Subject: Robot vacuum and mop for our web shop

Hello,

We sell home goods online only, and want a round, battery-powered robot that vacuums and mops in one pass and maps the rooms, also in the dark. We plan for 300,000 a year.

It has to pass under furniture with 105 mm of clearance, measure no more than 390 mm across the body, and weigh at most 4 kg empty. It should travel at 0.25 m/s or more, cross door thresholds up to 20 mm high, stop at stairs, and notice a touch of 5 N on its front or either flank.

We will advertise at least 1,800 Pa of suction at the fan, 33 W at full suction, and 2.5 hours of running at the lowest setting. It should hold at least 250 ml of dust and 120 ml of water, up to 0.55 kg together. Owners must be able to empty and fill it without turning the robot over.

It will use our present charging dock, which gives 20 V at 1.2 A. Two sprung contacts, 19 mm apart, press upward at 17 mm above the floor, about 30 mm in from the robot's rearmost point. The dock sends a 38 kHz infrared beacon.

Every robot travels by parcel. Couriers turn the carton upside down and drop it from 800 mm, and nothing may come loose or open inside. Most of our returns in this category come from hair in the brushes and from worn parts, so owners should change brushes, filter and cloth without tools, and the battery with one screwdriver.

It must meet IEC 60335-2-2, and the battery must be cleared for transport under UN 38.3. Processes and suppliers are up to you.

Kind regards,
Head of Product

# The design

**What the brief means in newtons**

Sizes are in millimetres; x runs to the robot's left, y to the rear, z up from the floor. Full, the robot weighs 3.3 + 0.55 = 3.85 kg, or 38 N, so a wheel carries at most about 19 N on a level floor. On carpet I allow a tenth of the weight as rolling resistance and 2 N of mop drag: 6 N to push.

**1. See with a laser, and pay for it in height.** A camera would keep the top flat, but fails in the dark. A bought spinning scanner looks out through a slit from z 82.5 to 90.7. The lid reaches 79.5 and the turret ends at 94.5, within the 105 allowed. Three pillars, 8 wide, carry the turret's roof; each spans about 11 degrees, and can block the laser and the lens in turn.

**2. Put the bin in the middle, under the lid.** A drawer at the rear would need its own latch against a tumbling parcel, and would compete with the dock contacts and exhaust. A box lifted out from above is held by the shut lid. The battery and board go in front, the fan and scanner behind, and the wheels on either side.

One box holds both loads. Its side section is about 2,500 mm². The dust room is 125 wide: 313 ml, less the filter, about 295. The tank is 57 wide: 143 ml, less the step over its outlet, about 130.

**3. Let the wheels drop.** Fixed wheels would lose the floor as the body rides over an edge. A vertical slide would put guides in the dirt, so each wheel hangs on a trailing arm with one 4 mm pin. It swings 26 degrees, which lowers the wheel by 28.

- The spring has a rate of 0.43 N/mm and is stretched by 37, so it pulls with 16 N. On a lever of 38 against 61 to the axle, that gives 10 N at the tyre, and about 5 N fully dropped.
- The gears turn 55:1 (48/12 × 51/13 × 42/12). At 82 rpm a 70 mm wheel runs at 0.30 m/s.
- The lasting torque of 0.13 N·m gives 3.7 N per wheel, 7.4 N together, against the 6 N needed.
- At the 0.4 N·m peak the last mesh carries 0.4 / 0.0168 = 24 N. On teeth 6 wide, of module 0.8 and with a form factor of 0.3, that is 17 MPa, against a yield of about 40 for moist nylon. The lasting torque gives about 5; wear in warm running is to be tested.
- The two 686 bearings reach into the dished wheel. The nearer one is centred 3 from the tyre's middle plane and takes 19 × 9.5 / 6.5 = 28 N of the floor's load.

**4. Let the main brush float.** A fixed roller would stall in a rug or miss a hard floor. The brush deck hinges 40 ahead of the roller and rises 7 degrees, or 5 mm. Its tufts dip 0.8 into the floor line. The 385 motor drives it 7:1, for 1,200 rpm. A silicone bellows keeps the air path closed as the deck moves.

**5. Seal the air path by dropping the box in.** Air passes a flap, the filter, a welded duct and the blower, then leaves through foam and the rear vents. An upright box wall would rub along its seal for the whole stroke. This wall leans 5 degrees and closes on the seal like a wedge.

**6. Pump the water.** A wick fed by gravity would keep wetting the floor while the robot stands still. A small diaphragm pump feeds a trough with six holes over the cloth. The tank's valve opens only when the box sits on the pin in its socket. The mop plate floats 2 up and 1.5 down on two sprung posts.

**7. Feel furniture and stairs.** The bumper moves back 3 and floats 2 to each side, onto two switches. A twin steel leaf returns it. Each wing is 8 by 0.4 and 40 long, with a rate of 0.38 N/mm, so a full push takes about 2 N plus the switches.

Four cliff sensors look down. The front pair sits 16 ahead of the caster's contact point. Stopping from 0.3 m/s in that distance takes 2.8 m/s², or 11 N, before any delay.

**8. Make room for a threshold.** In the middle the bumper's lower edge stands 20.7 high, over a 40-degree ramp that ends at x 87. The raised edge runs on to x 100, before a steep face of the chassis; further out it drops to 13, to cover the chassis. If it ended with the ramp, a square 20 mm step would arrive there when the front had risen by only about 3, and would hit a bumper 13 + 3 = 16 high.

**Making it**

- *Chassis and battery cover:* flame-retardant ABS, injection moulded. Everything in the chassis opens up or down, so its mould needs no slides.
- *Upper shell, bumper and turret cover:* PC-ABS, for knocks. Slides form the shell's rear vents and the bumper's windows.
- *Lid, rear panel and keys:* ABS, moulded and painted.
- *Wheel arms, brush deck and hinge arms:* glass-filled nylon, for stiffness; it also holds gear centres beside a warm motor.
- *Gears:* acetal and nylon, moulded, with unlike materials in each mesh.
- *Box, tank cover and dust lid:* clear PC, so that the contents show. The tank cover is welded on.
- *Tyres and roller blades:* TPE, moulded over their cores.
- *Seals:* silicone pressed in moulds; sheet and foam die-cut.
- *Axles, caster stem and roller pins:* headed from wire, then knurled. *Flat metal:* stamped. *Box handle:* bent wire.
- *Bought:* motors, scanner, blower, pump, battery pack, sensors, switches, filter, valve, bearings, plain pins and screws.

**Wires and hoses**

The pack feeds the motors through 10 A plugs and an 8 A fuse; with every motor at its limit it gives 6.2 A. Rear leads run on a step of the wheel carriers, beside the box. The scanner's lead is wedged in a clip behind the bay, because the lid's hinge arm sweeps a radius of 19.5 close by. The wheel and brush leads have slack for their motion. Two hoses join tank, pump and drip spigot.

**Assembly**

1. Build the wheel modules, brush deck, caster, duct, box, bumper and mop separately. In each arm, fit the inboard bearing, then the axle with its wheel, then the outboard bearing. A tube can then back the first bearing while the axle goes in.
2. Fit the caster, sensors, switches, charging pads and pump to the chassis; then wheel modules, side brush drive, fan, duct and board.
3. Add the brush deck, battery and cover from below, and plug the leads from above.
4. Close the upper shell with ten screws from below. Add scanner, turret, box, bumper, lid and rear panel.
5. Fit roller, guard, side brush and mop from below.

For service, the guard has two pinch latches, the side brush pulls off a square peg, the mop plate releases when pinched, and the filter snaps out. Four screws open the battery cover.

**Check against the brief**

- *Across the body, 390:* met, 351 over the rear window. The side bristles reach further and bend.
- *Height, 105:* met, 94.5.
- *Mass, 4 kg:* met, 3.3 kg.
- *Speed, 0.25 m/s:* 0.30 by the gearing; to be tested on carpet.
- *Threshold, 20 mm:* to be tested. A square edge across a whole doorway clears the bumper by calculation: when it reaches x 100, the ramp has raised the front by about 9, so the bumper is 13 + 9 = 22 high there. Whether the wheels then pull the body over must be tried on square and bevelled thresholds.
- *Stairs:* to be tested; the 16 mm leaves little time for a slow signal. So the controller brakes the wheels within 10 ms of a cliff signal. It must also keep to 0.25 m/s over floor it hasn't yet crossed and near known drops, which isn't in the design yet: that leaves 13.5 mm, and stopping takes 2.3 m/s², or 9 N. Whether the tyres grip that well on a dusty floor must be checked.
- *Touch, 5 N:* about 2 N plus the switches in front, whose force and the bumper's friction must fit in the rest; front and flanks to be tested. From full speed the robot can't stop within the bumper's 3 mm, so the controller must slow it down near mapped obstacles, a rule still to be written.
- *Suction, 1,800 Pa:* met by the blower's rating of 2,100 at the fan; it will be lower at the floor.
- *Power, 33 W:* missed on carpet, and to be tested on hard floors. The fan takes 18 W and a loaded brush motor about 15 W, which leaves nothing for the rest: scanner and side brush add 3 W, so it draws 36 W before the wheels turn. A cap on the brush current wouldn't save it: pushing 6 N at 0.30 m/s is 1.8 W, or about 7 W from the pack if a quarter of it reaches the floor, which leaves the brush 33 − 18 − 3 − 7 = 5 W of its 15, too little for a rug. The 33 W must therefore be advertised for hard floors only, once measured there. The buyer has yet to agree to that, and the design has no other remedy.
- *Running, 2.5 hours:* to be tested. The pack's 14.8 × 3.2 = 47 Wh allows an average of 19 W.
- *Dust and water:* met by calculation, 295 and 130 ml against 250 and 120, and reached from above. The handle and its lugs have yet to be tried with the 0.55 kg.
- *Dock:* pads 19 apart at z 17, 31 in from the rear; met. Charging at 0.9 A takes up to 0.9 × 16.8 = 15 W of the dock's 20 × 1.2 = 24 W. Receivers for the beacon sit front and rear.
- *Upside down in the parcel:* lid and empty box need about 2 N at the magnets, which should give about 5 N; to be tested.
- *800 mm drop:* to be tested with its carton, which must back the lid and protect the turret's pillars.
- *Changing parts:* met; brushes, filter and cloth come off by hand, and four like screws free the battery. How soon hair and wear call for it must be found in running trials.
- *IEC 60335-2-2 and UN 38.3:* to be tested; the pack is bought with its own protection.
- *Mapping in the dark:* the scanner brings its own light; maps made with the pillars' blind sectors are to be tested.
- *300,000 a year:* moulding, stamping and heading suit it; the number of moulds and assembly stations is to be worked out.

design.py (build123d, millimetres) builds the pieces and their assembly, and ends with product, the parts list, where each made piece names the folder of its shop programs. Its other words: bodies: what moves as one, the first standing still; joins: how the copies of a body hold; joints: a tree, each at 0 in the pose drawn; stops: copies that meet at the end of a range; couples: gears, screws, belts and cables; followers: pushed along until they touch; rolls: how it runs on the floor; springs: their two ends; cables: drawn only; order: each copy with the way it comes from, and how far; show: about six seconds of the product at work; along: threaded on before the wire is fixed; bends: pressed aside as the other moves; limbs: a latch, tab or flap that bends as part of its piece; yearly: how many are made in a year; spec: the ratings, loads, sizes and flows of such a product; drives: what moves each axis; tools: tool points with their payload. Part 1 of 4:

FILE: design.py
"""Round robot vacuum and mop with a lidar turret. It drives toward -y; its left side is +x."""

import math
from functools import cache
from itertools import groupby

from build123d import *


# ---- Mouldings and screws
WALL, DRAFT = 2.5, 0.6
BIG_PILOT, BIG_CLEAR, BIG_BOSS = 2.3, 3.3, 6  # for 2.9 tapping screws
SMALL_PILOT, SMALL_CLEAR, SMALL_BOSS = 1.75, 2.6, 5  # for 2.2 tapping screws
SEAT_GRIP = 0.06  # by which a moulded seat is smaller than its bearing or pin, which shoulders and covers also trap
GLUE_PLAY = 0.1  # on each side of what is glued in
KNURL_HOLE = 2.97  # for a knurled pin of 3
BARB, MOP_BARB = 0.8, 1.1  # of the snap hooks

# ---- Body
BODY_R, REAR_R, HEIGHT = 175, 173.8, 94.5
BOTTOM, SEAM, DECK, RIM = 10, 26, 73.5, 74.6  # underside, joint of the shells, top under the lid, top of the rim
FLOOR, CEILING = BOTTOM + 3, DECK - WALL
LEDGE, LEDGE_R = 15.8, 168.5  # the chassis's front edge, which the bumper strip passes under
RIM_STEP = [(173, 69), (172, 71), (168.5, 72.2), (166, RIM)]
RIM_JOINT = ((160, 2), (175, 8.2))  # middle of the slanted gap between bumper and upper shell
TOWER_TOP = 58
TOWERS = [(s * x, y) for x, y in ((52, -138), (136, -69.5), (140, 70), (100, 123), (76, 60)) for s in (1, -1)]
WINDOW_W, WINDOW_R, WINDOW_TOP = 74, 176.2, 62
VENT_X, VENT_PITCH, VENT_COUNT, VENT_Z = 45, 5, 16, (33, 54)
BAND_X, SHELL_RIBS = (39, 125), [(104, 145, 77.2, 78.8), (60, 92, 135.2, 136.8), (122.2, 123.8, 58, 110), (112, 156, 53.6, 55.2)]

# ---- Lid, turret and keys
LID_R, LID_TOP, LID_EDGE, LID_ROLL, LID_SEAM, SEAM_GAP = 160, 78, 74.9, 9, 101, 1.2
LID_UNDER, SEAM_LEAN = LID_TOP - WALL, 27  # the seam leans, so that the lid swings clear of the panel
TONGUE_R, TONGUE_Y, TONGUE_SLOPE, TONGUE_RISE, TONGUE_END = 57.5, -1.5, 4.5, 1.5, 165.5
TONGUE_CORNER = (149, 31)  # where its rear corners leave the side, and their slant
LIDAR_Y, TURRET_R, TURRET_STRETCH, ROOF_R, CAP_R, CAP_T = 105, 46.5, 8, 41, 36.5, 0.5
SILL, EAVES = 82.5, 90.7  # the lidar looks out between them
PILLARS, PILLAR_W = [(0, -TURRET_STRETCH / 2, 0), (0, TURRET_STRETCH / 2, 90), (0, -TURRET_STRETCH / 2, 180)], 8
POCKET_FLOOR, POCKET_W, POCKET_Y = 60, 124, (50.3, 157)  # seat of the lidar
TURRET_FOOT, TURRET_SCREWS = 71.3, [(s * x, y) for x, y in ((47, 66), (33, 147)) for s in (1, -1)]
LIDAR_SCREWS = [(s * x, y) for x, y in ((31, 76), (18, 143)) for s in (1, -1)]
LIDAR_SEAT, LIDAR_MOTOR, BELT_Z, HEAD_PULLEY_R, MOTOR_PULLEY_R = 66, (44, 120), 69.7, 29, 6
KEY_Y, KEY_R, KEY_SPLIT, BEZEL_R, KEY_STEM = -125, 17.2, 0.4, 18.9, 8.5
KEY_BOARD_Z, KEY_BOARD, KEY_SCREW_X, KEY_TRAVEL = 61.9, (58, 30), 24, 0.25
HINGE_X, HINGE_Y, HINGE_Z, HINGE_SCREW, HINGE_PIN, LID_OPEN = 84, 113, 69.5, (8, -7.5), 20, 95
NECK_R, NECK_T, NECK_W, FOOT_TOP, FOOT_SCREW_Y, FOOT_PEG_Y = 15, 4.5, 8, 70.3, 75, 89
LID_RESTS, LID_MAGNETS, STRIKER = [(70, -120), (-70, -120)], [(55, -120), (-55, -120)], (10, 0.5)  # the magnets keep the lid shut upside down
PANEL_HOOKS, PANEL_CATCH = [(s * x, y) for x, y in ((111, 105), (73, 128)) for s in (1, -1)], 66

# ---- Bumper
BUMP, STRIP_Z, STRIP_TOP, STRIP_R, STRIP_SINK = 3, 13, 15.5, 163.3, 1.55
SWAY = (2, 1.7)  # a knock on a flank moves the bumper so far sideways and back
STRIP_SCREW_R, STRIP_ANGLES, STRIP_BOSS = 169.7, (-82, -46, -14, 14, 46, 82), 7.8
NOSE, NOSE_X, NOSE_RAMP, RAMP_TOP_R = 7.7, (93, 100), 40, 160.2  # in the middle the lower edge stands higher, over a ramp of 40 degrees, to take a 20 mm threshold
RAMP_INSET, FACE_FOOT_R = 13, 156  # the ramp ends so far within the raised edge; beside it the chassis has a steep face
LUG_X, LUG_Y, LUG_D = 164.8, (-9, -2), 3
FRONT_PANE, SIDE_PANE, PANE_FLANGE = (-42, 42, 45, 57), (-88, -72, 30, 39), 1.1  # across and up
LEAF_Y, LEAF_T, LEAF_H, LEAF_SEAT, LEAF_ROOT, LEAF_WING, LEAF_TIP = -160.7, 0.4, 8, 43.2, 17, 37, 5
LEAF_BEND, LEAF_TIP_BEND, LEAF_R, LEAF_FOOT_R, LEAF_SCREW_Y, LEAF_FOOT = 3, 35, 1.6, 2.4, -153.5, (28, -149.5)
RECEIVER_SCREW = 9.5
BUMP_SWITCH_R, BUMP_SWITCH_ANGLE = 163.6, 35

# ---- Wheel modules
WHEEL_D, WHEEL_W, TRACK, AXLE_Y, TYRE_BASE, HUB_D, LUGS = 70, 20, 240, 10, 66, 60, 20
PIVOT_Y, PIVOT_Z, ARM_X, ARM_DROP, TRAIN_TILT = -51, 26, 131, 26, 10
ARM_STEP, ARM_SPLIT, ARM_W, ARM_WALL = 6.6, 14, 19, 2
CARRIER_X, CARRIER_Y, CARRIER_Z = (99.2, 154), (-62.5, 52.5), (20.5, 61, 68.5)
CARRIER_EARS = [(108, -67), (125, 57), (158.5, 28)]
WHEEL_OPENING = (107.5, 151, -43, 48)
SPRING_X, SPRING_Z, SPRING_FRONT, SPRING_REAR, PEG_D = 136, 64, -53, 46, 3.4
SPRING_WIRE, SPRING_D, SPRING_COILS, SPRING_FREE = 0.9, 7.5, 52, 58
DROP_SWITCH = (118, -37.4, 21.8)  # under the motor, which presses it in the last 4 degrees of the drop
WHEEL_MOTOR_SCREWS, BRUSH_MOTOR_SCREWS, SHAFT_FLAT, WASHER_T = 17, 16, 0.4, 0.6

# ---- Gears: module, teeth of the pinion, teeth of the wheel
STAGES = [(0.5, 12, 48), (0.6, 13, 51), (0.8, 12, 42)]
IDLER_TEETH, SOCKET_TEETH, SHIFT, BACKLASH, GEAR_PIN, SHORT_PIN, GEAR_BORE = 36, 23, 0.3, 0.1, 2, 12, 2.15
THRUST_D, GATE_RELIEF = 7, (4.8, 0.5)  # a gear's gated end runs on a ring, round a recess that clears the gate's stub

# ---- Main brush
ROLLER_Y, ROLLER_Z, ROLLER_R, ROLLER_HALF, ROLLER_X, CORE_R, CORE_BORE = -32, 19, 19.8, 76, 1, 10.5, 13.8  # the floor bends the tufts by 0.8
TUFTS, TUFT_PITCH, TUFT_V, TUFT_D, TUFT_DEPTH, TUFT_BOSS = 18, 8.4, 3.5, 2.5, 4.5, (4.8, 2.3)  # the boss: across, high
BLADE_V, BLADE_T, BLADE_ROOT, BLADE_R, HOOP = 3.5, 1.6, 8, 18.9, (2.4, 1.3)  # the hoops that tie the blades round the core: wide, thick
TUNNEL_R, TUNNEL_X, TUNNEL_DROP, GUARD_T = 21, (-80, 86), 13, 1.8
DECK_ARM, DECK_PIVOTS, DECK_LIFT, BRUSH_TRAIN, GEAR_CASE_W = 40, (-26, 70), 7, (20, 80, 42.5), 11.4
MOUTH = (-30, 30, 9.5, 20.5)  # about the roller's axis
BELLOWS_H, GUARD_HOOK_X, SCRAPER_Y, SCRAPER_TABS = 7.5, 45, 17.5, (-55, 0, 55)
LATCH_X, LATCH_Y, LATCH_TOP, LATCH_BARB, FINGER_W = 40, (-28.7, -23.4), 11, 1, 13  # the guard's two pinch latches
DECK_STOP_X, DECK_REST, GUARD_LIP = 60, 14.5, (2.7, 5.5)  # the lip's reach and rise

# ---- Wells of the chassis
WELL = (-96.5, 96.5, -77.5, -3.8)
BAY, BAY_TOP, SHELF_Y, SHELF_Z, SHELF_SLOPE = (-96, 96, -42, 48), 60, -15, 48.5, 15
BATTERY_BAY, BATTERY_ROOF, PACK = (-68.8, 68.8, -117.7, -79.7), 36, (135, 37, 19)
NICHE, PACK_SOCKET, PACK_SOCKET_BODY = (60, 102, -108, BATTERY_BAY[3]), (85, -94), (-4.3, 4.3, -6, 6)  # the pack is unplugged there, under its cover, with a finger on each side
COVER_SCREWS, COVER_SEAT, COVER_REAR = [(40, -124), (-40, -124), (-12, -72), (56, -72)], 14.6, -61
FRONT_WALLS, FRONT_WALL_TOP = [(22, 30), (50, 74), (-74, -67), (-57, -50), (-30, -22)], 66
FAN_WALLS, FAN_WALL_TOP, GUSSETS = [(43, 124), (-76, 102)], 42, (22, 45, 70, 110, 135, 158)
FLOOR_RIBS = [(86, 137, 65.3, 66.7), (86, 118, 106.3, 107.7)]
SEAT_NOTCH = POCKET_FLOOR - WALL - 0.2  # top of what stands under the lidar's seat
CLIP_X, CLIP_T, CLIP_BACK, CLIP_SLOT = 53, 2.2, 57, ((52.1, 47), (53.2, SEAT_NOTCH))  # y and z of the slot's sloping flank
CLIP_LEAD = (51.4, 51)  # y and z at which the lidar's lead wedges in the slot
CASTER_Y, CASTER_R, CASTER_TRAIL, CASTER_ROOF, CASTER_BOSS, CASTER_WHEEL_R, CASTER_HALF = -140, 20, 6, 29.2, 42, 10, 7.9
CASTER_MOUTH = 16  # half the gap in the ramp ahead of the caster
RECESS, RECESS_ROOF = [(-19, 134), (19, 134), (37, 177), (-37, 177)], 18
PAD_W, PAD_Y, PAD_T, PAD_R, PAD_SEAT, PAD_SCREW_Y = 12, (138.3, 152.7), 0.4, 0.4, 27.5, 158
CLIFF, CLIFF_EAR = (-11, 11, -4.5, 4.5), 14.2
CLIFF_PLACES = [(146.5, -55, FLOOR), (154.5, -13, SEAM), (154.5, 13, SEAM), (146.5, 55, FLOOR)]  # radius, angle, seat; the front pair looks down 16 ahead of the caster's roller
EAR_SEAT, EAR_T = 5, 1.5  # of what is held by one small screw
WALL_SENSOR_R, WALL_SENSOR_ANGLE, WALL_SENSOR_FOOT, HALL_BODY = 161.6, -62, (-6, 6, -2, 2), (-5, 5, -2, 2)
MOP_SENSOR, SPEAKER, PUMP, PUMP_SEAT = (-88, 56), (-108, 85), (100, 86), 28
BOX_SENSOR, HALL_LENGTH = (87.5, 50.8, 21), 12  # it lies on the axis of the box's magnet, 12 from its face: 7 mT
TANK_OUTLET, TANK_EAR, DRIP, HOSE_D = (62, 31), 9, (50, 100), 5
BOARD_Z, BOARD_T, BOARD_SCREWS = 50, 1.6, [(60, -112), (-60, -112), (60, -86), (-20, -86)]
BOARD_RIBS = (32.5, 59.6, 73.1)
BOARD = [(-75, -132), (75, -132), (75, -54), (-30, -54), (-30, -84), (-75, -84)]

# ---- Side brush
SIDE, SIDE_ANGLE, SIDE_REACH, SIDE_ARM, SIDE_DROOP, SIDE_ROOT = (-106, -104.5), 193, 69, 27, 10, 7.6
SIDE_SEAT, SIDE_SCREWS, SIDE_LOBE = 26, [(-80, -111), (-108, -80), (-83, -87)], (5, 5)

# ---- Fan, duct, box and mop
FAN, FAN_R, FAN_Z, FAN_SEAT, FAN_EAR_R, FAN_EARS, OUTLET_ANGLE, OUTLET_SIDE = (-12, 94), 35, (15, 40), 21, 41, (-5, 115, 235), 130, 22
DUCT_HALF, DUCT_MOUTH, DUCT_Z, DUCT_EARS = 40, 49.4, (30, 42, 54), [(-59, 57), (35, 57)]
BOX, BOX_TOP, BOX_WALL, DIVIDER_X, BOX_STEP = (-95, 95, -41, 44.5), 67.5, 2.2, 34, (52, 21, 24)
BOX_LEAN, SEAL_GAP, COVER_TOP = 5, 2.5, BOX_TOP + BOX_WALL  # the rear wall leans, so that it closes on the duct's seal like a wedge
DIVIDER, FILTER_W, FILTER_Z, FILTER_FLANGE, FILL_HOLE = 2.8, 74, (31, 55), (2.5, 0.8), (66, 18)
VALVE_TIP, VALVE_LIFT, VALVE_PIN = FLOOR + 5.4, 1.5, 8  # the socket's pin, so high, holds the poppet open
HANDLE_Y, HANDLE_Z, HANDLE_WIRE, HANDLE_X, HANDLE_REACH, HANDLE_BEND = 8, 72.2, 2.5, 92.5, 47, (5, 8)
HANDLE_END, HANDLE_EYE, HANDLE_LUG = 80, 2.9, (84, 87.4)
DUST_MOUTH, GASKET, GASKET_GAP = (-72, 22, -27.5, 32), (0.8, 3.5, 2), 1.4  # the gasket: off the mouth, wide, thick
BOX_LID_T, BOX_LID_RIM, BOX_HINGE_Y, BOX_KNUCKLE, BOX_LID_OPEN = 2, 6, -33.5, 4.4, 158
BOX_LATCH, BOX_LATCH_W, BOX_CATCH, BOX_LATCH_OPEN = (-25, 45.4), 12, 61, 5
FLAP, FLAP_T, FLAP_PEG_X, FLAP_PEG_Y, FLAP_PEG, FLAP_OPEN = (-32, 32, -34, -8), 0.6, (-22, 0, 22), -29, 3, 40
MOP_R, MOP_HALF, MOP_FRONT, MOP_NOSE, CLOTH_T = 164, 140, 52, 5, 2
MOP_Z, MOP_TOP, MOP_SAG = CLOTH_T, BOTTOM - 2, 1.5  # the plate floats 2 up and 1.5 down
MOP_HOOK_Y, MOP_ARM_Y, MOP_POSTS, MOP_POST, MOP_WELL_TOP = 58, (53, 80), [(66, 90), (-66, 90)], (10.4, 21), 24
MOP_SPRING_WIRE, MOP_SPRING_D, MOP_SPRING_COILS, MOP_SPRING_FREE = 0.45, 7, 12, 30  # 1.1 N each
TAPE, TAPES = (65, 20, 0.5), [(s * x, y) for x, y in ((33.5, 63.5), (100.5, 63.5), (62, 118)) for s in (1, -1)]

# Sockets on the main board: x, y and the direction of the row of pins
SOCKETS = {
    "left wheel": (69.5, -74, 90), "left drop": (70, -87, 90), "left side cliff": (52, -127, 0), "battery": (62, -101.5, 90), "left front cliff": (70, -117, 90), "left bump": (70, -125, 90),
    "right wheel": (-69.5, -95, 90), "right drop": (-70, -107, 90), "side brush": (-69.5, -115, 90), "right side cliff": (-70, -124, 90),
    "fan": (-57, -89.5, 0), "speaker": (-46, -89, 0), "mop sensor": (-38, -89, 0), "main brush": (-24, -75, 90),
    "lidar": (66, -59, 0), "pump": (55, -59.5, 0), "box sensor": (46, -59, 0), "dock": (37, -59.5, 0), "rear receiver": (28, -59, 0),
    "right front cliff": (-59, -127, 0), "right bump": (-51, -127, 0), "wall": (-43, -127, 0), "front receiver": (-34, -127, 0), "keys": (42, -127, 0),
}
KEY_SOCKET = (14, -10)

# ---- Bearings (bore, outside, width) and the subminiature microswitch
B686, B6800, B683 = (6, 13, 5), (10, 19, 5), (3, 7, 3)
SWITCH_HX = -5.4  # lever's hinge along x
SWITCH_HY = 5.3  # lever's hinge above the mounting holes
SWITCH_REACH = 10.8  # lever's length from its hinge
SWITCH_LIFT = 12.5  # lever's slope at rest
SWITCH_WIDE = 3.2  # lever width
SWITCH_L = 12.8  # case length
SWITCH_H = 6.5  # case height
SWITCH_T = 5.8  # case thickness
SWITCH_BELOW = 1.5  # mounting holes above the case's foot
SWITCH_PITCH = 6.5  # between the mounting holes
SWITCH_HOLE = 2  # mounting hole
SWITCH_PX = -1.5  # plunger from the middle, along x
SWITCH_PD = 1.6  # plunger diameter
SWITCH_TX = [-5.08, 0, 5.08]  # terminals along x
SWITCH_TERM_W = 1.2  # terminal width
SWITCH_TERM_L = 3.5  # terminal length
SWITCH_TERM_T = 0.5  # terminal thickness

SPANS = [m * (pinion + wheel) / 2 for m, pinion, wheel in STAGES]


# ---- Sketches and features that all pieces use

def polar(r, angle, about=(0, 0)):
    return about[0] + r * math.cos(math.radians(angle)), about[1] + r * math.sin(math.radians(angle))


def slope(angle):
    return math.tan(math.radians(angle))


def from_front(r, angle, z=0):
    """A frame on the rim, so many degrees to the left of straight ahead; its y points inward."""
    return Rot(0, 0, angle) * Pos(0, -r, z)


def grown(box, by):
    return box[0] - by, box[1] + by, box[2] - by, box[3] + by


def poly(*corners):
    """An outline through (x, y) or (x, y, radius)."""
    with BuildSketch() as outline:
        with BuildLine():
            Polyline(*[c[:2] for c in corners], close=True)
        make_face()
        for x, y, r in (c for c in corners if len(c) == 3 and c[2]):
            fillet(outline.vertices().sort_by_distance((x, y, 0))[0], r)
    return outline.sketch


def rect(x0, x1, y0, y1, r=0):
    (x0, x1), (y0, y1) = sorted((x0, x1)), sorted((y0, y1))
    return poly((x0, y0, r), (x1, y0, r), (x1, y1, r), (x0, y1, r))


def discs(points, d):
    with BuildSketch() as pattern:
        with Locations(*points):
            Circle(d / 2)
    return pattern.sketch


def disc(d, at=(0, 0)):
    return discs([at], d)


def hull(*circles):
    """The outline that a belt takes round circles (x, y, radius)."""
    outermost = lambda a: max(circles, key=lambda c: c[0] * math.cos(a) + c[1] * math.sin(a) + c[2])
    ring = [c for c, _ in groupby(outermost(math.radians(a)) for a in range(360))]
    ring = ring[:-1] if ring[0] == ring[-1] else ring
    pairs = list(zip(ring, ring[1:] + ring[:1]))
    ways = [math.degrees(math.atan2(b[1] - a[1], b[0] - a[0]) - math.acos((a[2] - b[2]) / math.dist(a[:2], b[:2]))) for a, b in pairs]
    with BuildSketch() as outline:
        with BuildLine():
            for (a, b), before, way in zip(pairs, ways[-1:] + ways, ways):
                CenterArc(a[:2], a[2], before, (way - before) % 360)
                Line(polar(a[2], way, a), polar(b[2], way, b))
        make_face()
    return outline.sketch


def slot(a, b, d):
    return hull((*a, d / 2), (*b, d / 2))


def sector(r0, r1, start, end):
    """A piece of a ring, between two angles to the left of straight ahead."""
    return (disc(2 * r1) - disc(2 * r0)) & poly((0, 0), polar(2 * r1, start - 90), polar(2 * r1, end - 90))


def drafted(sketches, z0, z1, taper=DRAFT, on=Location()):
    """The sketches at z0, drawn to z1; they narrow on the way."""
    faces = [f for s in (sketches if isinstance(sketches, list) else [sketches]) for f in s.faces()]
    solids = [Solid.extrude(f, (0, 0, z1 - z0)) for f in faces]
    if taper:
        base = Plane((0, 0, 0), z_dir=(0, 0, z1 - z0))
        solids = [s.draft(s.faces() - s.faces().filter_by(Plane.XY), base, taper) for s in solids]
    return [on * Pos(0, 0, z0) * s for s in solids]


def pad(*feature, **options):
    add(drafted(*feature, **options))


def pocket(*feature, **options):
    add(drafted(*feature, **options), mode=Mode.SUBTRACT)


def trim(*feature, **options):
    add(drafted(*feature, **options), mode=Mode.INTERSECT)


def bore(sketches, z0, z1, on=Location()):
    pocket(sketches, z0, z1, 0, on=on)


def turned(*profile):
    """A profile of (radius, z), revolved about z; its seam lies toward -x."""
    return revolve(Plane.XZ * poly(*profile), Axis.Z, mode=Mode.PRIVATE).solid().rotate(Axis.Z, 187)


def along_x(x=0):
    """Sketches in (y, z), drawn toward +x."""
    return Plane.YZ.offset(x).location


def along_y(y=0):
    """Sketches in (x, z), drawn toward -y."""
    return Plane.XZ.offset(-y).location


def mirrored(piece, about):
    with BuildPart() as other:
        add(piece.mirror(about))
    return other.part


def hook_relief(length, start=-2.6, wide=8):
    """The room under a hook's square barb, which steel fills in the mould."""
    return drafted(rect(0, 2.2, -wide / 2 - 0.6, wide / 2 + 0.6), start, length)[0]


@cache
def hook(length, start=-2.6, wide=8, barb=BARB):
    """A snap arm that stands on z = 0; its barb points to +x and catches at z = length."""
    crest = length + 0.6
    with BuildPart() as arm:
        pad(rect(-1.3, barb, -wide / 2, wide / 2), 0, crest + 2.2)
        add(hook_relief(length, start, wide), mode=Mode.SUBTRACT)
        bore(poly((barb - 0.1, crest + 0.1), (2, crest + 0.1), (2, crest + 2.6), (-0.3, crest + 2.6)), -wide, wide, on=along_y())  # lead-in
    return arm.part


def lead_in(d, at, z, way, on=Location()):
    """A chamfer of 0.3 at the mouth of a seat; way is 1 where the seat goes toward +z."""
    pocket(disc(d + 0.6, at), z, z + way * 0.4, 45, on=on)


def shelf(lift=0):
    """The sloping underside of the bay's shelf, or a plane so far above it."""
    return Plane((0, SHELF_Y, SHELF_Z + lift), (1, 0, 0), (0, slope(SHELF_SLOPE), 1))


def hump(back, lift):
    """What lies under the shelf and ahead of the well's rear wall."""
    return drafted(rect(-120, 120, -90, WELL[3] + back), BOTTOM, 80)[0].split(shelf(lift), Keep.BOTTOM)


def behind_joint(shift):
    """The plan of all that lies behind the joint of bumper and upper shell, moved back by shift."""
    (x0, y0), (x1, y1) = RIM_JOINT
    y2 = y1 + (y1 - y0) / (x1 - x0) * 10
    x3, y3 = x0 - 10, y0 - (y2 - y1)
    return poly((-x1 - 10, y2 + shift), (-x3, y3 + shift), (x3, y3 + shift), (x1 + 10, y2 + shift), (x1 + 10, 200), (-x1 - 10, 200))


def both_sides(points):
    return [(s * x, y) for x, y in points for s in (1, -1)]


def under_nose(z, wider=0):
    """All that lies under the bumper's stepped lower edge, where this is z high at the sides."""
    inner, outer = (x + wider for x in NOSE_X)
    half = [(outer + 0.3, 0), (outer, z), (inner, z + NOSE)]
    return drafted(poly(*half, *[(-x, h) for x, h in half[::-1]]), 0, 120, 0, on=along_y(-100))[0]


STRIP_SCREWS = [polar(STRIP_SCREW_R, a - 90) for a in STRIP_ANGLES]
STRIP_LIFTS = [NOSE if abs(x) < NOSE_X[0] else 0 for x, _ in STRIP_SCREWS]
CLIFF_FRAMES = [from_front(r, a, z) * Rot(0, 0, 180 * (k % 2)) for k, (r, a, z) in enumerate(CLIFF_PLACES)]
CLIFF_SCREWS = [at * Pos(CLIFF_EAR, 0) for at in CLIFF_FRAMES]
RAMP_FOOT_R = RAMP_TOP_R - (LEDGE + NOSE - BOTTOM) / slope(NOSE_RAMP)
TANK_SCREW, PACK_SCREW = (TANK_OUTLET[0] + TANK_EAR, TANK_OUTLET[1]), (PACK_SOCKET[0], PACK_SOCKET[1] + PACK_SOCKET_BODY[3] + 3.2)
HINGE_SCREWS = both_sides([(HINGE_X + s * HINGE_SCREW[0], HINGE_Y + HINGE_SCREW[1]) for s in (1, -1)])
FAN_SCREWS = [polar(FAN_EAR_R, a, FAN) for a in FAN_EARS]
PUMP_SCREWS = [(PUMP[0] + 4, PUMP[1] + s * 13) for s in (1, -1)]
OUTLET = Pos(*FAN) * Rot(0, 0, OUTLET_ANGLE) * Pos(0, OUTLET_SIDE)  # x runs along the fan's outlet
PORT = (MOUTH[0] - 2, MOUTH[1] + 2, ROLLER_Y + MOUTH[2] - 2, ROLLER_Y + MOUTH[3] + 2)
DECK_PIVOT_Y = ROLLER_Y - DECK_ARM
FILTER_MIDDLE = sum(FILTER_Z) / 2
BOX_BACK = Pos(FAN[0], BOX[3] - (BOX_TOP - FILTER_MIDDLE) * slope(BOX_LEAN), FILTER_MIDDLE) * Rot(-BOX_LEAN, 0, 0) * along_y()  # on the rear wall; z points into the box


# ---- Chassis

@cache
def chassis_room():
    """The inside of the dish."""
    with BuildPart() as room:
        add(turned((0, FLOOR), (164.6, FLOOR), (171.3, 18.4), (171.45, SEAM + 1), (0, SEAM + 1)))
        trim(rect(-180, 180, 12.4, 180), SEAM + 1, BOTTOM)
        add(turned((0, FLOOR), (155.7, FLOOR), (158.5, LEDGE + WALL), (166.2, LEDGE + WALL), (166.35, SEAM + 1), (0, SEAM + 1)))
        over_ramp = turned((0, FLOOR), (RAMP_FOOT_R - 0.3, FLOOR), (RAMP_FOOT_R - 0.3 + (SEAM + 1 - FLOOR) / slope(NOSE_RAMP), SEAM + 1), (0, SEAM + 1))
        add(under_nose(LEDGE + WALL, SWAY[0] + 2.2 - RAMP_INSET) - over_ramp, mode=Mode.SUBTRACT)
        behind_face = turned((0, FLOOR), (FACE_FOOT_R - 1.7, FLOOR), (RAMP_TOP_R - 2.6, LEDGE + NOSE), (RAMP_TOP_R + 0.3, SEAM + 1), (0, SEAM + 1))
        add(under_nose(LEDGE + WALL, SWAY[0] + 2.2) - behind_face, mode=Mode.SUBTRACT)
    return room.part


def battery_outline(by=0):
    (x0, x1, y0, y1), (_, x2, y2, _) = grown(BATTERY_BAY, by), grown(NICHE, by)
    rear = min(y1, WELL[2] - 0.5)
    return poly((x0, y0, 3), (x1, y0, 3), (x1, y2, 1), (x2, y2, 3), (x2, rear, 3), (x0, rear, 3))


def swept(points, d):
    """The plan of all places that a lug or boss of the bumper can take."""
    return hull(*[(x + dx, y + dy, d / 2) for x, y in points for dx, dy in ((0, 0), SWAY, (0, BUMP), (-SWAY[0], SWAY[1]))])


@cache
def chassis_wells():
    """All that opens downward, apart from the brush well."""
    notches = [swept([(x, y), (1.02 * x, 1.02 * y), (x, y - 6)], SMALL_BOSS + 1) for x, y in STRIP_SCREWS]
    notches += [swept([(s * LUG_X, y) for y in LUG_Y], LUG_D) + rect(s * (LUG_X + SWAY[0]), s * 172, LUG_Y[0] + SWAY[1] - 1, LUG_Y[1] + SWAY[1] + 1) for s in (1, -1)]  # their V centres the bumper
    ears = [slot(p, (p[0], BATTERY_BAY[2] + 3), 10.4) for p in COVER_SCREWS[:2]]
    left, right, front, rear = WHEEL_OPENING
    opening = [(left, -29, 4), (135.5, -29, 1), (135.5, front, 2), (right, front, 4), (right, rear, 4), (left, rear, 4)]
    return [
        under_nose(LEDGE, SWAY[0] + 0.2 - RAMP_INSET) - turned((0, 0), (RAMP_FOOT_R, 0), (RAMP_FOOT_R, BOTTOM), (RAMP_TOP_R, LEDGE + NOSE), (RAMP_TOP_R, SEAM), (0, SEAM)),
        under_nose(LEDGE, SWAY[0] + 0.2) - turned((0, 0), (FACE_FOOT_R, 0), (FACE_FOOT_R, BOTTOM), (RAMP_TOP_R, LEDGE + NOSE), (RAMP_TOP_R, SEAM), (0, SEAM)),
        *[well for at in CLIFF_FRAMES[1:3] for well in drafted(rect(*grown(CLIFF, 0.8), 2.6), BOTTOM - SEAM, BOTTOM - FLOOR, on=at)],
        *drafted(battery_outline(), BOTTOM, BATTERY_ROOF - WALL),
        *drafted(rect(BATTERY_BAY[0], WELL[1], BATTERY_BAY[3] - 4, WELL[2] + 3), BOTTOM, FLOOR),
        *drafted(ears, BOTTOM, COVER_SEAT),
        *drafted(disc(2 * CASTER_R, (0, CASTER_Y)), BOTTOM, CASTER_ROOF),
        *drafted(rect(-CASTER_MOUTH, CASTER_MOUTH, -165, CASTER_Y), BOTTOM, LEDGE + NOSE),
        *drafted(discs(TOWERS, 8), BOTTOM, TOWER_TOP - WALL),
        *drafted(discs(DUCT_EARS, 4.4), BOTTOM, DUCT_Z[2] - 14),
        *drafted(poly((*RECESS[0], 3), (*RECESS[1], 3), *RECESS[2:]), BOTTOM, RECESS_ROOF),
        *drafted([poly(*[(s * x, y, r) for x, y, r in opening[::s]]) for s in (1, -1)], BOTTOM, LEDGE + 1),
        *drafted(notches, LEDGE - 0.5, SEAM),
        *drafted([rect(s * (MOP_HALF - 3), s * (MOP_HALF + 0.3), MOP_HOOK_Y - 4.5, MOP_HOOK_Y + 4.5) for s in (1, -1)], BOTTOM, FLOOR),
        *drafted(discs(MOP_POSTS, MOP_POST[0] + 0.4), BOTTOM, MOP_WELL_TOP),
    ]


@cache
def brush_well():
    return drafted(rect(*WELL, 1), BOTTOM, 80)[0].split(shelf(), Keep.BOTTOM)


def make_chassis():
    x0, x1, y0, y1 = grown(BAY, 2.7)
    with BuildPart() as chassis:
        # Curbs round the wheels, caster well and the carriers' screw posts, cut to the front rim
        pad([rect(s * BAY[1], s * CARRIER_X[1], *CARRIER_Y, 4) for s in (1, -1)], FLOOR - 1, CARRIER_Z[0])
        pocket([rect(s * (BAY[1] - 5), s * (CARRIER_X[1] - WALL), CARRIER_Y[0] + WALL, CARRIER_Y[1] - WALL, 2) for s in (1, -1)], CARRIER_Z[0], FLOOR - 1)
        pad(discs(both_sides(CARRIER_EARS), BIG_BOSS), FLOOR - 1, CARRIER_Z[0])
        pad([rect(s * (CARRIER_X[1] + 0.4), s * (CARRIER_X[1] + 2.4), PIVOT_Y - 3, PIVOT_Y + 3) for s in (1, -1)], FLOOR - 1, PIVOT_Z + 3)  # keep the pivot pins in
        pad(disc(2 * (CASTER_R + WALL), (0, CASTER_Y)), FLOOR - 1, CASTER_ROOF + WALL)
        pad(rect(-CASTER_MOUTH - WALL, CASTER_MOUTH + WALL, -163, CASTER_Y), FLOOR - 1, SEAM - 0.5)
        add(turned((0, FLOOR - 1), (156.6, FLOOR - 1), (159.4, LEDGE + 1), (167.4, LEDGE + 1), (167.4, 70), (0, 70)).fuse(
            *drafted(rect(-165, 165, 14, 70), BOTTOM, 70, 0)), mode=Mode.INTERSECT)
        # Dish
        with BuildPart():
            add(turned((0, BOTTOM), (165, BOTTOM), (REAR_R - 0.4, 17), (REAR_R, SEAM), (0, SEAM)))
            trim(rect(-180, 180, 10.2, 180), SEAM, BOTTOM - 1)
            add(turned((0, BOTTOM), (157, BOTTOM), (160, LEDGE), (LEDGE_R - 0.2, LEDGE), (LEDGE_R, SEAM), (0, SEAM)))
            add(chassis_room(), mode=Mode.SUBTRACT)
        # Bay for the box, with notches for the duct, the lidar's seat and the hose, and the port in its shelf
        pad(poly((x0, y0, 0.8), (x1, y0, 0.8), (x1, y1, 6), (x0, y1, 6)), FLOOR, BAY_TOP)
        pad(rect(x0, x1, WELL[2] - WALL, y0 + 5, 2), FLOOR, BATTERY_ROOF)
        add(drafted(rect(*BAY, 4), BAY_TOP, FLOOR)[0].cut(hump(WALL, WALL)), mode=Mode.SUBTRACT)
        pocket(rect(FAN[0] - DUCT_HALF - 2.5, FAN[0] + DUCT_HALF + 2.5, BAY[3] - 3, BAY[3] + 5), BAY_TOP, DUCT_Z[0] - 3)
        pocket(rect(-POCKET_W / 2 - 2.5, POCKET_W / 2 + 2.5, BAY[3] - 3, BAY[3] + 5), BAY_TOP, SEAT_NOTCH)
        pocket(rect(TANK_OUTLET[0] - 3.5, TANK_OUTLET[0] + 3.5, BAY[3] - 3, BAY[3] + 5), BAY_TOP, FLOOR)
        pocket(rect(*grown(PORT, 0.1), 3), SHELF_Z + 6, SHELF_Z - 4)
        # Ribs that guide the box onto its socket, and bear the push of its seal
        pad([rect(x - 1, x + 1, WELL[3] + 1, WELL[3] + WALL + 0.6) for x in (-70, 20, 70)], FLOOR, 44)
        pad([rect(s * (BOX[1] - 0.3), s * (BAY[1] + 1), 11, 13) for s in (1, -1)], FLOOR, 44)
        add([rib.split(Plane(BOX_BACK).offset(-0.3), Keep.BOTTOM) for rib in drafted([rect(x - 1.1, x + 1.1, 36, BAY[3] + 1) for x in (-80, 48)], FLOOR, 50)])
        # Clip that keeps the lidar's lead from the lid's hinge arm; the lidar's seat closes its slot
        clip = drafted(rect(CLIP_X - CLIP_T / 2, CLIP_X + CLIP_T / 2, BAY[3] + 1.5, CLIP_BACK), FLOOR, SEAT_NOTCH)[0]
        add(clip.cut(*drafted(poly(*CLIP_SLOT, *[(BAY[3], z) for _, z in CLIP_SLOT[::-1]]), -CLIP_T, CLIP_T, 0, on=along_x(CLIP_X))))
        # Battery bay and recess for the charging pads
        pad(battery_outline(WALL), FLOOR, BATTERY_ROOF)
        pad([slot(p, (p[0], BATTERY_BAY[2] + 4), 14.4) for p in COVER_SCREWS[:2]], FLOOR, COVER_SEAT + WALL)
        recess = poly((RECESS[0][0] - 1.5, RECESS[0][1] - WALL, 5), (RECESS[1][0] + 1.5, RECESS[1][1] - WALL, 5), *[(x + math.copysign(2.4, x), y) for x, y in RECESS[2:]])
        add(drafted(recess, FLOOR - 1, RECESS_ROOF + WALL)[0] & turned((0, FLOOR - 1), (165.4, FLOOR - 1), (172.4, 17.7), (172.4, SEAM), (0, SEAM)))
        # Walls behind the bumper and beside the fan, floor ribs, and gussets that locate the upper shell
        pad([sector(LEDGE_R - 2, LEDGE_R, *span) for span in FRONT_WALLS], SEAM, FRONT_WALL_TOP)
        pad([rect(x - 1.25, x + 1.25, BAY[3] + 1.5, y) for x, y in FAN_WALLS], FLOOR, FAN_WALL_TOP)
        pad([rect(s * x0, s * x1, *y) for x0, x1, *y in FLOOR_RIBS for s in (1, -1)], FLOOR, FLOOR + 8)
        inside = turned((0, FLOOR - 1), (165.4, FLOOR - 1), (172.4, 17.7), (172.4, SEAM), (171.1, SEAM), (170.9, 38), (169.9, 41), (0, 41))
        add([rib & inside for rib in drafted([Rot(0, 0, a) * rect(158, 175, -0.9, 0.9) for a in GUSSETS], FLOOR - 1, 40)])
        # Towers and bosses
        pad(discs(TOWERS, 11.6), FLOOR - 0.5, TOWER_TOP + 1.5)
        pad(discs(DUCT_EARS, 7.6), FLOOR, DUCT_Z[2] - 2)
        pad(discs(BOARD_SCREWS, BIG_BOSS), BATTERY_ROOF, BOARD_Z)
        pad(discs(SIDE_SCREWS, BIG_BOSS), FLOOR, SIDE_SEAT)
        pad(discs(FAN_SCREWS, BIG_BOSS), FLOOR, FAN_SEAT)
        pad(discs(PUMP_SCREWS, BIG_BOSS), FLOOR, PUMP_SEAT)
        pad(discs(COVER_SCREWS[:2], BIG_BOSS), COVER_SEAT + WALL, COVER_SEAT + 10)
        pad(disc(8, (0, CASTER_Y)), CASTER_ROOF + WALL, CASTER_BOSS)
        pad(discs(both_sides([(RECEIVER_SCREW, LEAF_SCREW_Y)]), SMALL_BOSS), CASTER_ROOF + WALL, LEAF_SEAT)
        pad(discs(both_sides([(RECEIVER_SCREW, PAD_SCREW_Y)]), SMALL_BOSS), RECESS_ROOF + WALL, PAD_SEAT)
        pad(disc(SMALL_BOSS, TANK_SCREW), FLOOR, FLOOR + EAR_SEAT)
        for at in CLIFF_SCREWS:
            pad(disc(SMALL_BOSS), FLOOR - at.position.Z, EAR_SEAT, on=at)
        for at, (x, y, _) in zip(CLIFF_FRAMES[1:3], (screw.position for screw in CLIFF_SCREWS[1:3])):  # hoods in the ramp
            pad(rect(*grown(CLIFF, 2.8), 4.6), FLOOR - SEAM, 0, on=at)
            pad(slot((x, y), (1.03 * x, 1.03 * y), SMALL_BOSS + 0.4), FLOOR, SEAM)
        pad(disc(SMALL_BOSS, PACK_SCREW), BATTERY_ROOF, BATTERY_ROOF + EAR_SEAT)
        pad(disc(3.8, DRIP), FLOOR, 22)  # spigot for the hose
        pins = [(s * SWITCH_PITCH / 2, 0) for s in (1, -1)]
        for s in (1, -1):
            at = from_front(BUMP_SWITCH_R, s * BUMP_SWITCH_ANGLE)
            pad([slot(p, (p[0], -2.2), 3.4) for p in pins], LEDGE + WALL, SEAM, on=at)
            pad(discs(pins, SWITCH_HOLE - GLUE_PLAY), SEAM, SEAM + 3, 0, on=at)
            # Seat of the drop switch, with a way for its lead through the curb
            at, seat = Pos(s * DROP_SWITCH[0], DROP_SWITCH[1]), DROP_SWITCH[2] - SWITCH_BELOW
            case = grown((-SWITCH_L / 2, SWITCH_L / 2, -SWITCH_T / 2, SWITCH_T / 2), GLUE_PLAY)
            pad(rect(*grown(case, 1.5), 1), FLOOR, seat + 2.8, on=at)
            bore(rect(*case), seat, seat + 3, on=at)
            pocket(poly((-5.8, 1.7), (-5.8, -1.7), (-2, -1.7), (-2, -27), (2, -27), (2, -1.7), (5.8, -1.7), (5.8, 1.7)), seat + 3, FLOOR + 1.5, on=at)
        # Collars for sensors, speaker and tank socket; wells of the mop's springs; the exhaust channel
        pad([Pos(*MOP_SENSOR) * rect(*grown(HALL_BODY, 1.5)), disc(31, SPEAKER), disc(14, TANK_OUTLET)], FLOOR, FLOOR + 2.8)
        pad(discs(MOP_POSTS, MOP_POST[0] + 4.4), FLOOR, MOP_WELL_TOP + WALL)
        x, y, z = BOX_SENSOR
        pad([rect(x + s * 1.6, x + s * 3.4, y - 1, y + HALL_LENGTH - 2) for s in (1, -1)], FLOOR, z + HALL_BODY[2])
        bore([Pos(*MOP_SENSOR) * rect(*grown(HALL_BODY, GLUE_PLAY)), disc(24, SPEAKER), disc(11.2, TANK_OUTLET), Pos(*TANK_OUTLET) * rect(-3, 3, 0, 8)], FLOOR, FLOOR + 3)
        bore(disc(28.1, SPEAKER), FLOOR + 1, FLOOR + 3)
        at = from_front(WALL_SENSOR_R, WALL_SENSOR_ANGLE)
        pad(rect(-7.5, 7.5, -5.5, 4), LEDGE + WALL - 0.5, LEDGE + WALL + 2.8, on=at)
        bore(rect(*grown(WALL_SENSOR_FOOT, GLUE_PLAY)), LEDGE + WALL, SEAM, on=at)
        pad([rect(52, 77, s * 15, s * 17) for s in (1, -1)], FLOOR, FAN_Z[1], on=OUTLET)
        # Wells, then the saddles of the brush deck and the cover's bosses in the brush well
        add([brush_well(), *chassis_wells()], mode=Mode.SUBTRACT)
        pad([rect(x + s * 1.8, x + s * 4.4, WELL[2] - 1, DECK_PIVOT_Y + 6) for x in DECK_PIVOTS for s in (1, -1)], BATTERY_ROOF, DECK_REST)
        for x in DECK_PIVOTS:
            bore(hull((DECK_PIVOT_Y, ROLLER_Z, 2.6), (DECK_PIVOT_Y, BOTTOM, 2.9)), x - 5, x + 5, on=along_x())
        pad([hull((*p, BIG_BOSS / 2 + 0.2), (p[0], WELL[2] - 0.3, 1.2)) for p in COVER_SCREWS[2:]], BATTERY_ROOF, COVER_SEAT)
        pad([rect(x - 0.9, x + 0.9, -85, -56) for x in BOARD_RIBS], BATTERY_ROOF, BOARD_Z)  # carry the board under its sockets
        # Holes
        bore(discs(both_sides(CARRIER_EARS) + FAN_SCREWS, BIG_PILOT), FLOOR - 1, FAN_SEAT)
        bore(discs(SIDE_SCREWS + PUMP_SCREWS, BIG_PILOT), FLOOR + 2, PUMP_SEAT)
        for at in (*CLIFF_SCREWS, Pos(*TANK_SCREW, FLOOR)):
            bore(disc(SMALL_PILOT), -0.8, EAR_SEAT, on=at)
        bore(disc(SMALL_PILOT, PACK_SCREW), BATTERY_ROOF - 0.8, BATTERY_ROOF + EAR_SEAT)
        bore(discs(BOARD_SCREWS, BIG_PILOT), BATTERY_ROOF, BOARD_Z)
        bore(discs(DUCT_EARS, BIG_PILOT), DUCT_Z[2] - 12, DUCT_Z[2])
        bore(discs(COVER_SCREWS, BIG_PILOT), COVER_SEAT, BATTERY_ROOF)
        bore(discs(both_sides([(RECEIVER_SCREW, LEAF_SCREW_Y)]), SMALL_PILOT), CASTER_ROOF + WALL, LEAF_SEAT)
        bore(discs(both_sides([(RECEIVER_SCREW, PAD_SCREW_Y)]), SMALL_PILOT), RECESS_ROOF + WALL, PAD_SEAT)
        bore(discs(TOWERS, 7.6), TOWER_TOP, TOWER_TOP + 2)
        bore(discs(TOWERS, BIG_CLEAR + 0.7), TOWER_TOP - 3, TOWER_TOP)
        bore(disc(4.2, (0, CASTER_Y)), CASTER_ROOF, CASTER_BOSS)
        bore(disc(1.6, DRIP), BOTTOM, SEAM)
        bore(disc(14.4, SIDE), BOTTOM, FLOOR + 2)
        bore(discs([SPEAKER] + [polar(7.5, a, SPEAKER) for a in range(0, 360, 45)], 3), BOTTOM, FLOOR)
        for at in CLIFF_FRAMES:
            bore(rect(*grown(CLIFF, 0.15), 2.1), BOTTOM - FLOOR, 0, on=at)
        bore([rect(x - PAD_W / 2 - 0.3, x + PAD_W / 2 + 0.3, PAD_Y[0] - 0.3, PAD_Y[1] + 0.3) for x in (RECEIVER_SCREW, -RECEIVER_SCREW)], RECESS_ROOF, RECESS_ROOF + WALL)
        bore(Pos(*PACK_SOCKET) * rect(*grown(PACK_SOCKET_BODY, 0.15)), BATTERY_ROOF - WALL, BATTERY_ROOF)
    return chassis.part


def make_battery_cover():
    x0, x1, y0, _ = grown(BATTERY_BAY, -0.3)
    _, x2, y2, y3 = grown(NICHE, -0.3)
    wide, step = WELL[1] - 0.3, WELL[2] + 0.3
    with BuildPart() as cover:
        pad(poly((x0, y0, 3), (x1, y0, 3), (x1, y2, 1), (x2, y2, 3), (x2, y3, 3), (wide, y3), (wide, COVER_REAR, 1), (-wide, COVER_REAR, 1), (-wide, step, 1), (x0, step)), BOTTOM, FLOOR, 0)
        pad([slot(p, (p[0], y0 + 4), 9.8) for p in COVER_SCREWS[:2]], BOTTOM, FLOOR, 0)
        pad(discs(COVER_SCREWS, 9.6), FLOOR, COVER_SEAT, 0)
        # Posts that close the deck's saddles, and pads that the deck rests on
        pad([rect(x + s * 2, x + s * 4.2, DECK_PIVOT_Y - 2.2, DECK_PIVOT_Y + 2.2) for x in DECK_PIVOTS for s in (1, -1)], FLOOR, ROLLER_Z - 2.6)
        pad([rect(x - 3, x + 3, COVER_REAR - 2.5, COVER_REAR - 0.7) for x in DECK_PIVOTS], FLOOR, DECK_REST, 0)
        bore([rect(s * (LATCH_X - 2), s * (LATCH_X + FINGER_W - 2), COVER_REAR - 6.5, COVER_REAR + 5, 3) for s in (1, -1)], BOTTOM, FLOOR)  # for fingers at the guard's latches
        bore(discs(COVER_SCREWS, 6.2), BOTTOM, COVER_SEAT - 2)
        bore(discs(COVER_SCREWS, BIG_CLEAR), BOTTOM, COVER_SEAT)
    return cover.part


def bent_strip(runs, t, r):
    """The edge view of a strip. runs: (length, then a bend to the left by so many degrees) along its middle."""
    at, way, sides = Vector(0, 0), 0, ([], [])
    for length, bend in runs:
        left = lambda a: Vector(polar(1, a + 90))
        end = at + Vector(polar(length, way))
        centre, sign = end + left(way) * math.copysign(r + t / 2, bend), math.copysign(1, bend)
        for side, off in zip(sides, (t / 2, -t / 2)):
            side.append(Edge.make_line(at + left(way) * off, end + left(way) * off))
            if bend:
                side.append(Edge.make_three_point_arc(*[centre - left(way + bend * k) * (sign * (r + t / 2) - off) for k in (0, 0.5, 1)]))
        way += bend
        at = centre - left(way) * sign * (r + t / 2) if bend else end
    ends = [Edge.make_line(sides[0][k] @ u, sides[1][k] @ u) for k, u in ((0, 0), (-1, 1))]
    return Face(Wire([*sides[0], *sides[1], *ends]))


PAD_LIP, PAD_FLANGE, PAD_LOW = 2.2, 8.5, RECESS_ROOF - 1
PAD_RUNS = [(PAD_LIP, 90), (PAD_Y[1] - PAD_Y[0] - 2 * (PAD_T + PAD_R), 90), (PAD_SEAT - PAD_LOW - PAD_T - 2 * PAD_R, -90), (PAD_FLANGE, 0)]


def make_charging_pad():
    """Its crown lies on z = 0 and begins at y = 0."""
    with BuildPart() as contact:
        pad(Pos(PAD_T / 2, PAD_LIP + PAD_T + PAD_R) * Rot(0, 0, -90) * bent_strip(PAD_RUNS, PAD_T, PAD_R), -PAD_W / 2, PAD_W / 2, 0, on=along_x())
        bore(disc(SMALL_CLEAR, (0, PAD_SCREW_Y - PAD_Y[0])), 5, 15)
    return contact.part

# ---- Upper shell

HINGE_PLATE, HINGE_WINDOW, HINGE_PLATE_T = (-12.5, 12.5, -12.3, 7), (-4.5, 4.5, -4, 4), 1.5
MAGNET_TOP = LID_UNDER - STRIKER[1] - 0.3


def pocket_outline(by=0):
    x, (y0, y1) = POCKET_W / 2 + by, POCKET_Y
    return poly((-x, y0 - by, 6 + by), (x, y0 - by, 6 + by), (x, y1 + by, 34 + by), (-x, y1 + by, 34 + by))


@cache
def shell_room():
    """The inside of the rear wall."""
    return turned((0, SEAM + 0.2), (REAR_R - WALL, SEAM + 0.2), (170.8, 68.4), (167.4, 70.1), (165.1, 72.4), (161.6, 72.4), (161, CEILING), (0, CEILING))


@cache
def shell_pockets():
    """All that opens upward."""
    hinges = [Pos(s * HINGE_X, HINGE_Y) for s in (1, -1)]
    return [
        *drafted(rect(*grown(BAY, 0.15), 4), DECK, BAY_TOP + 0.2),
        *drafted(rect(-18, 18, BAY[2] - 16, BAY[2] + 5, 4), DECK, 64),
        *drafted(pocket_outline(), DECK, POCKET_FLOOR),
        *drafted([at * rect(*grown(HINGE_PLATE, 0.3), 1) for at in hinges], DECK, HINGE_Z + 1.5, 0),
        *drafted([at * rect(-NECK_W / 2 - 0.4, NECK_W / 2 + 0.4, FOOT_SCREW_Y - HINGE_Y - 5, 5.3) for at in hinges], DECK, HINGE_Z - 3.5),
    ]


def make_upper_shell():
    hinges = [Pos(s * HINGE_X, HINGE_Y) for s in (1, -1)]
    key_screws = both_sides([(KEY_SCREW_X, KEY_Y)])
    with BuildPart() as shell:
        # Rear wall with its stepped rim and two raised bands
        proud = turned((0, SEAM + 0.2), (REAR_R + 0.6, SEAM + 0.2), (REAR_R, WINDOW_TOP), (0, WINDOW_TOP))
        add([proud & band for band in drafted([rect(s * BAND_X[0], s * BAND_X[1], SEAM - 4, WINDOW_TOP - 2, 2) for s in (1, -1)], 0, -80, on=along_y(110))])
        add(turned((0, SEAM + 0.2), (REAR_R, SEAM + 0.2), *RIM_STEP, (LID_R + 0.8, RIM), (LID_R + 0.7, DECK), (0, DECK)))
        add(shell_room(), mode=Mode.SUBTRACT)
        trim(behind_joint(BUMP / 2 + 0.1), RIM + 1, SEAM)
        # Front half: the deck, and the ledge that the bumper slides on
        add(turned((0, DECK), (155, DECK), (155.3, 72.3), (161, 72.3), (161.1, 70.1), (154, 70.1), (153.4, CEILING), (0, CEILING)).cut(*drafted(behind_joint(5), 60, 80, 0)))
        # Skirt of the bay, finger recess, lidar seat and hinge seats
        pad(rect(*grown(BAY, 2.35), 6), CEILING, BAY_TOP + 0.2)
        pad(rect(-20.2, 20.2, BAY[2] - 18.2, BAY[2] + 5, 6), CEILING, 64 - WALL)
        pad(pocket_outline(2), DECK - 0.9, POCKET_FLOOR - WALL)
        pad([at * rect(*grown(HINGE_PLATE, 2.1), 2) for at in hinges], CEILING, HINGE_Z - 0.7)
        pad([at * rect(-HINGE_PIN / 2 - 1.6, HINGE_PIN / 2 + 1.6, -3.2, 3.2) for at in hinges], HINGE_Z - 0.7, HINGE_Z - 3.5)
        pad(discs(HINGE_SCREWS, SMALL_BOSS), HINGE_Z - 0.7, 64)
        pad([rect(x - 6, x + 6, y - 1.9, y + 3.9) for x, y in PANEL_HOOKS], DECK - 0.9, PANEL_CATCH)
        add(shell_pockets(), mode=Mode.SUBTRACT)
        bore([at * rect(-HINGE_PIN / 2 - 0.2, HINGE_PIN / 2 + 0.2, -1.5, 1.5) for at in hinges], HINGE_Z - 1.5, HINGE_Z + 1.5)
        pocket([rect(x - 4.3, x + 4.3, y - 0.25, y + 2.3) for x, y in PANEL_HOOKS], DECK, PANEL_CATCH)
        pad(discs(TURRET_SCREWS, SMALL_BOSS), POCKET_FLOOR, TURRET_FOOT)
        pad(discs(LIDAR_SCREWS, SMALL_BOSS), POCKET_FLOOR, LIDAR_SEAT)
        pad(discs(TOWERS, 6.6), CEILING + 0.5, TOWER_TOP)
        pad(discs(LID_RESTS, 4), DECK, LID_UNDER)
        pad(discs(LID_MAGNETS, 9.5), DECK, MAGNET_TOP)
        pad(discs(LID_MAGNETS, 9.5), CEILING, CEILING - 1)
        bore(discs(LID_MAGNETS, 6 + 2 * GLUE_PLAY), MAGNET_TOP - 3, MAGNET_TOP)
        # Ribs under the deck, and a skirt behind the bumper
        pad([rect(s * x0, s * x1, *y) for x0, x1, *y in SHELL_RIBS for s in (1, -1)], DECK - 0.9, CEILING - 11)
        pad(sector(158.7, 161, -57, 57), 70.1, 59.5)
        # Bezel of the keys, their guide and the key board's bosses
        pad(disc(2 * BEZEL_R, (0, KEY_Y)), DECK, LID_TOP - 0.2)
        pad([disc(41, (0, KEY_Y))], CEILING, CEILING - 2.8)
        bore(disc(37.8, (0, KEY_Y)), CEILING - 3, CEILING)
        pad([rect(s * (KEY_R + 0.4), s * 20, KEY_Y - 0.8, KEY_Y + 0.8) for s in (1, -1)], CEILING, CEILING - 2.8, 0)
        pocket(disc(2 * KEY_R + 0.6, (0, KEY_Y)), CEILING, LID_TOP)
        pad(discs(key_screws, SMALL_BOSS), CEILING, KEY_BOARD_Z + BOARD_T)
        # Holes, vents and the opening behind the rear window
        bore(discs(TOWERS, BIG_PILOT), TOWER_TOP, CEILING - 0.3)
        bore(discs(TURRET_SCREWS + LIDAR_SCREWS, SMALL_PILOT), POCKET_FLOOR, TURRET_FOOT)
        bore(discs(HINGE_SCREWS + key_screws, SMALL_PILOT), 60, CEILING)
        bore([disc(27, LIDAR_MOTOR), rect(39, 59, 76, 94, 3)], POCKET_FLOOR - WALL, POCKET_FLOOR)
        vents = [s * (VENT_X + k * VENT_PITCH) for k in range(VENT_COUNT) for s in (1, -1)]
        add([v for x in vents for v in drafted(rect(x - 1.2, x + 1.2, *VENT_Z), 0, 10, on=along_y(math.sqrt(177 ** 2 - x * x)))], mode=Mode.SUBTRACT)
        pocket(rect(-28, 28, 29, 48, 2), 0, 12, on=along_y(176))
    return shell.part


def make_rear_window():
    with BuildPart() as window:
        add(turned((REAR_R, SEAM + 0.2), (WINDOW_R, SEAM + 0.2), (WINDOW_R - 0.8, RIM_STEP[0][1]), RIM_STEP[0]))
        trim(rect(-WINDOW_W / 2, WINDOW_W / 2, SEAM + 0.6, WINDOW_TOP, 3), 0, -12, on=along_y(168))
    return window.part


# ---- Lid, rear panel and hinges

def tongue(r):
    return slot((0, TONGUE_Y), (0, 200), 2 * r)


def tongue_corners(inset=0):
    """What the slanted rear corners take off the tongue."""
    y, slant = TONGUE_CORNER
    ends = [polar(r, 90 + slant, (TONGUE_R - inset, y)) for r in (-10, 20)]
    return [poly(*[(s * u, v) for u, v in (*ends, (70, ends[1][1]))][::s]) for s in (1, -1)]


def turret_outline(r):
    return slot((0, LIDAR_Y - TURRET_STRETCH / 2), (0, LIDAR_Y + TURRET_STRETCH / 2), 2 * r)


@cache
def top_room():
    """The hollow under lid and rear panel."""
    with BuildPart() as room:
        pad(tongue(TONGUE_R - 1), LID_EDGE - 1, LID_UNDER, 0)
        pad(tongue(TONGUE_R - 1), LID_UNDER, LID_UNDER + TONGUE_RISE, math.degrees(math.atan2(TONGUE_SLOPE, TONGUE_RISE)))
        add(turned((0, LID_EDGE - 1), (TONGUE_END - 2.2, LID_EDGE - 1), (TONGUE_END - 2.2, LID_EDGE + 0.8), (TONGUE_END - 4, LID_TOP), (0, LID_TOP)), mode=Mode.INTERSECT)
        bore(tongue_corners(2.2), LID_EDGE - 1, HEIGHT)
        add(turned((0, LID_EDGE - 1), (LID_R - 2, LID_EDGE - 1), (LID_R - 2, LID_EDGE), (LID_R - 8, LID_UNDER), (0, LID_UNDER)))
    return room.part


@cache
def top_skin():
    """Lid and rear panel as one: a disc with a rolled edge and a raised U."""
    with BuildPart() as skin:
        pad(tongue(TONGUE_R), LID_EDGE, LID_TOP, 0)
        pad(tongue(TONGUE_R), LID_TOP, LID_TOP + TONGUE_RISE, math.degrees(math.atan2(TONGUE_SLOPE, TONGUE_RISE)))
        add(turned((0, LID_EDGE), (TONGUE_END, LID_EDGE), (TONGUE_END - 0.2, LID_TOP - 0.5), (TONGUE_END - 3, LID_TOP + 2), (0, LID_TOP + 2)), mode=Mode.INTERSECT)
        pocket(tongue_corners(), LID_TOP + 2, LID_EDGE, 2)
        add(turned((0, LID_EDGE), (LID_R, LID_EDGE), (LID_R - 0.05, LID_TOP - 1.3), (LID_R - LID_ROLL, LID_TOP, 80), (0, LID_TOP)))
        add(top_room(), mode=Mode.SUBTRACT)
        bore(turret_outline(TURRET_R + 0.5), LID_EDGE, HEIGHT)
    return skin.part


def seam_face(side):
    return Plane((0, LID_SEAM + side * SEAM_GAP / 2, LID_TOP), (1, 0, 0), (0, 1, -slope(SEAM_LEAN)))


def make_lid():
    with BuildPart() as lid:
        add(top_skin())
        split(bisect_by=seam_face(-1), keep=Keep.BOTTOM)
        bore(disc(2 * BEZEL_R + 0.7, (0, KEY_Y)), LID_EDGE, HEIGHT)
        screws, pegs = both_sides([(HINGE_X, FOOT_SCREW_Y)]), both_sides([(HINGE_X, FOOT_PEG_Y)])
        pad(discs(screws, SMALL_BOSS), LID_UNDER, FOOT_TOP)
        pad([rect(x - 3, x + 3, y - 1.1, y + 1.1) for x, y in pegs], LID_UNDER, FOOT_TOP)
        pad(discs(pegs, 2), FOOT_TOP, FOOT_TOP - 2.5)
        bore(discs(screws, SMALL_PILOT), FOOT_TOP, LID_UNDER + 0.4)
    return lid.part


def make_lid_striker():
    with BuildPart() as striker:
        pad(disc(STRIKER[0]), 0, STRIKER[1], 0)
    return striker.part


PANEL_HOOK_FRAMES = [Pos(x, y, LID_UNDER) * Rot(0, 0, -90) * Rot(180, 0, 0) for x, y in PANEL_HOOKS]


def make_rear_panel():
    with BuildPart() as panel:
        add(top_skin())
        split(bisect_by=seam_face(1), keep=Keep.TOP)
        add([at * hook(LID_UNDER - PANEL_CATCH + 0.05, 0) for at in PANEL_HOOK_FRAMES])
        pad(discs(both_sides([(70, 141), (103, 113)]), 2.4), LID_UNDER, DECK, 0)  # feet
    return panel.part
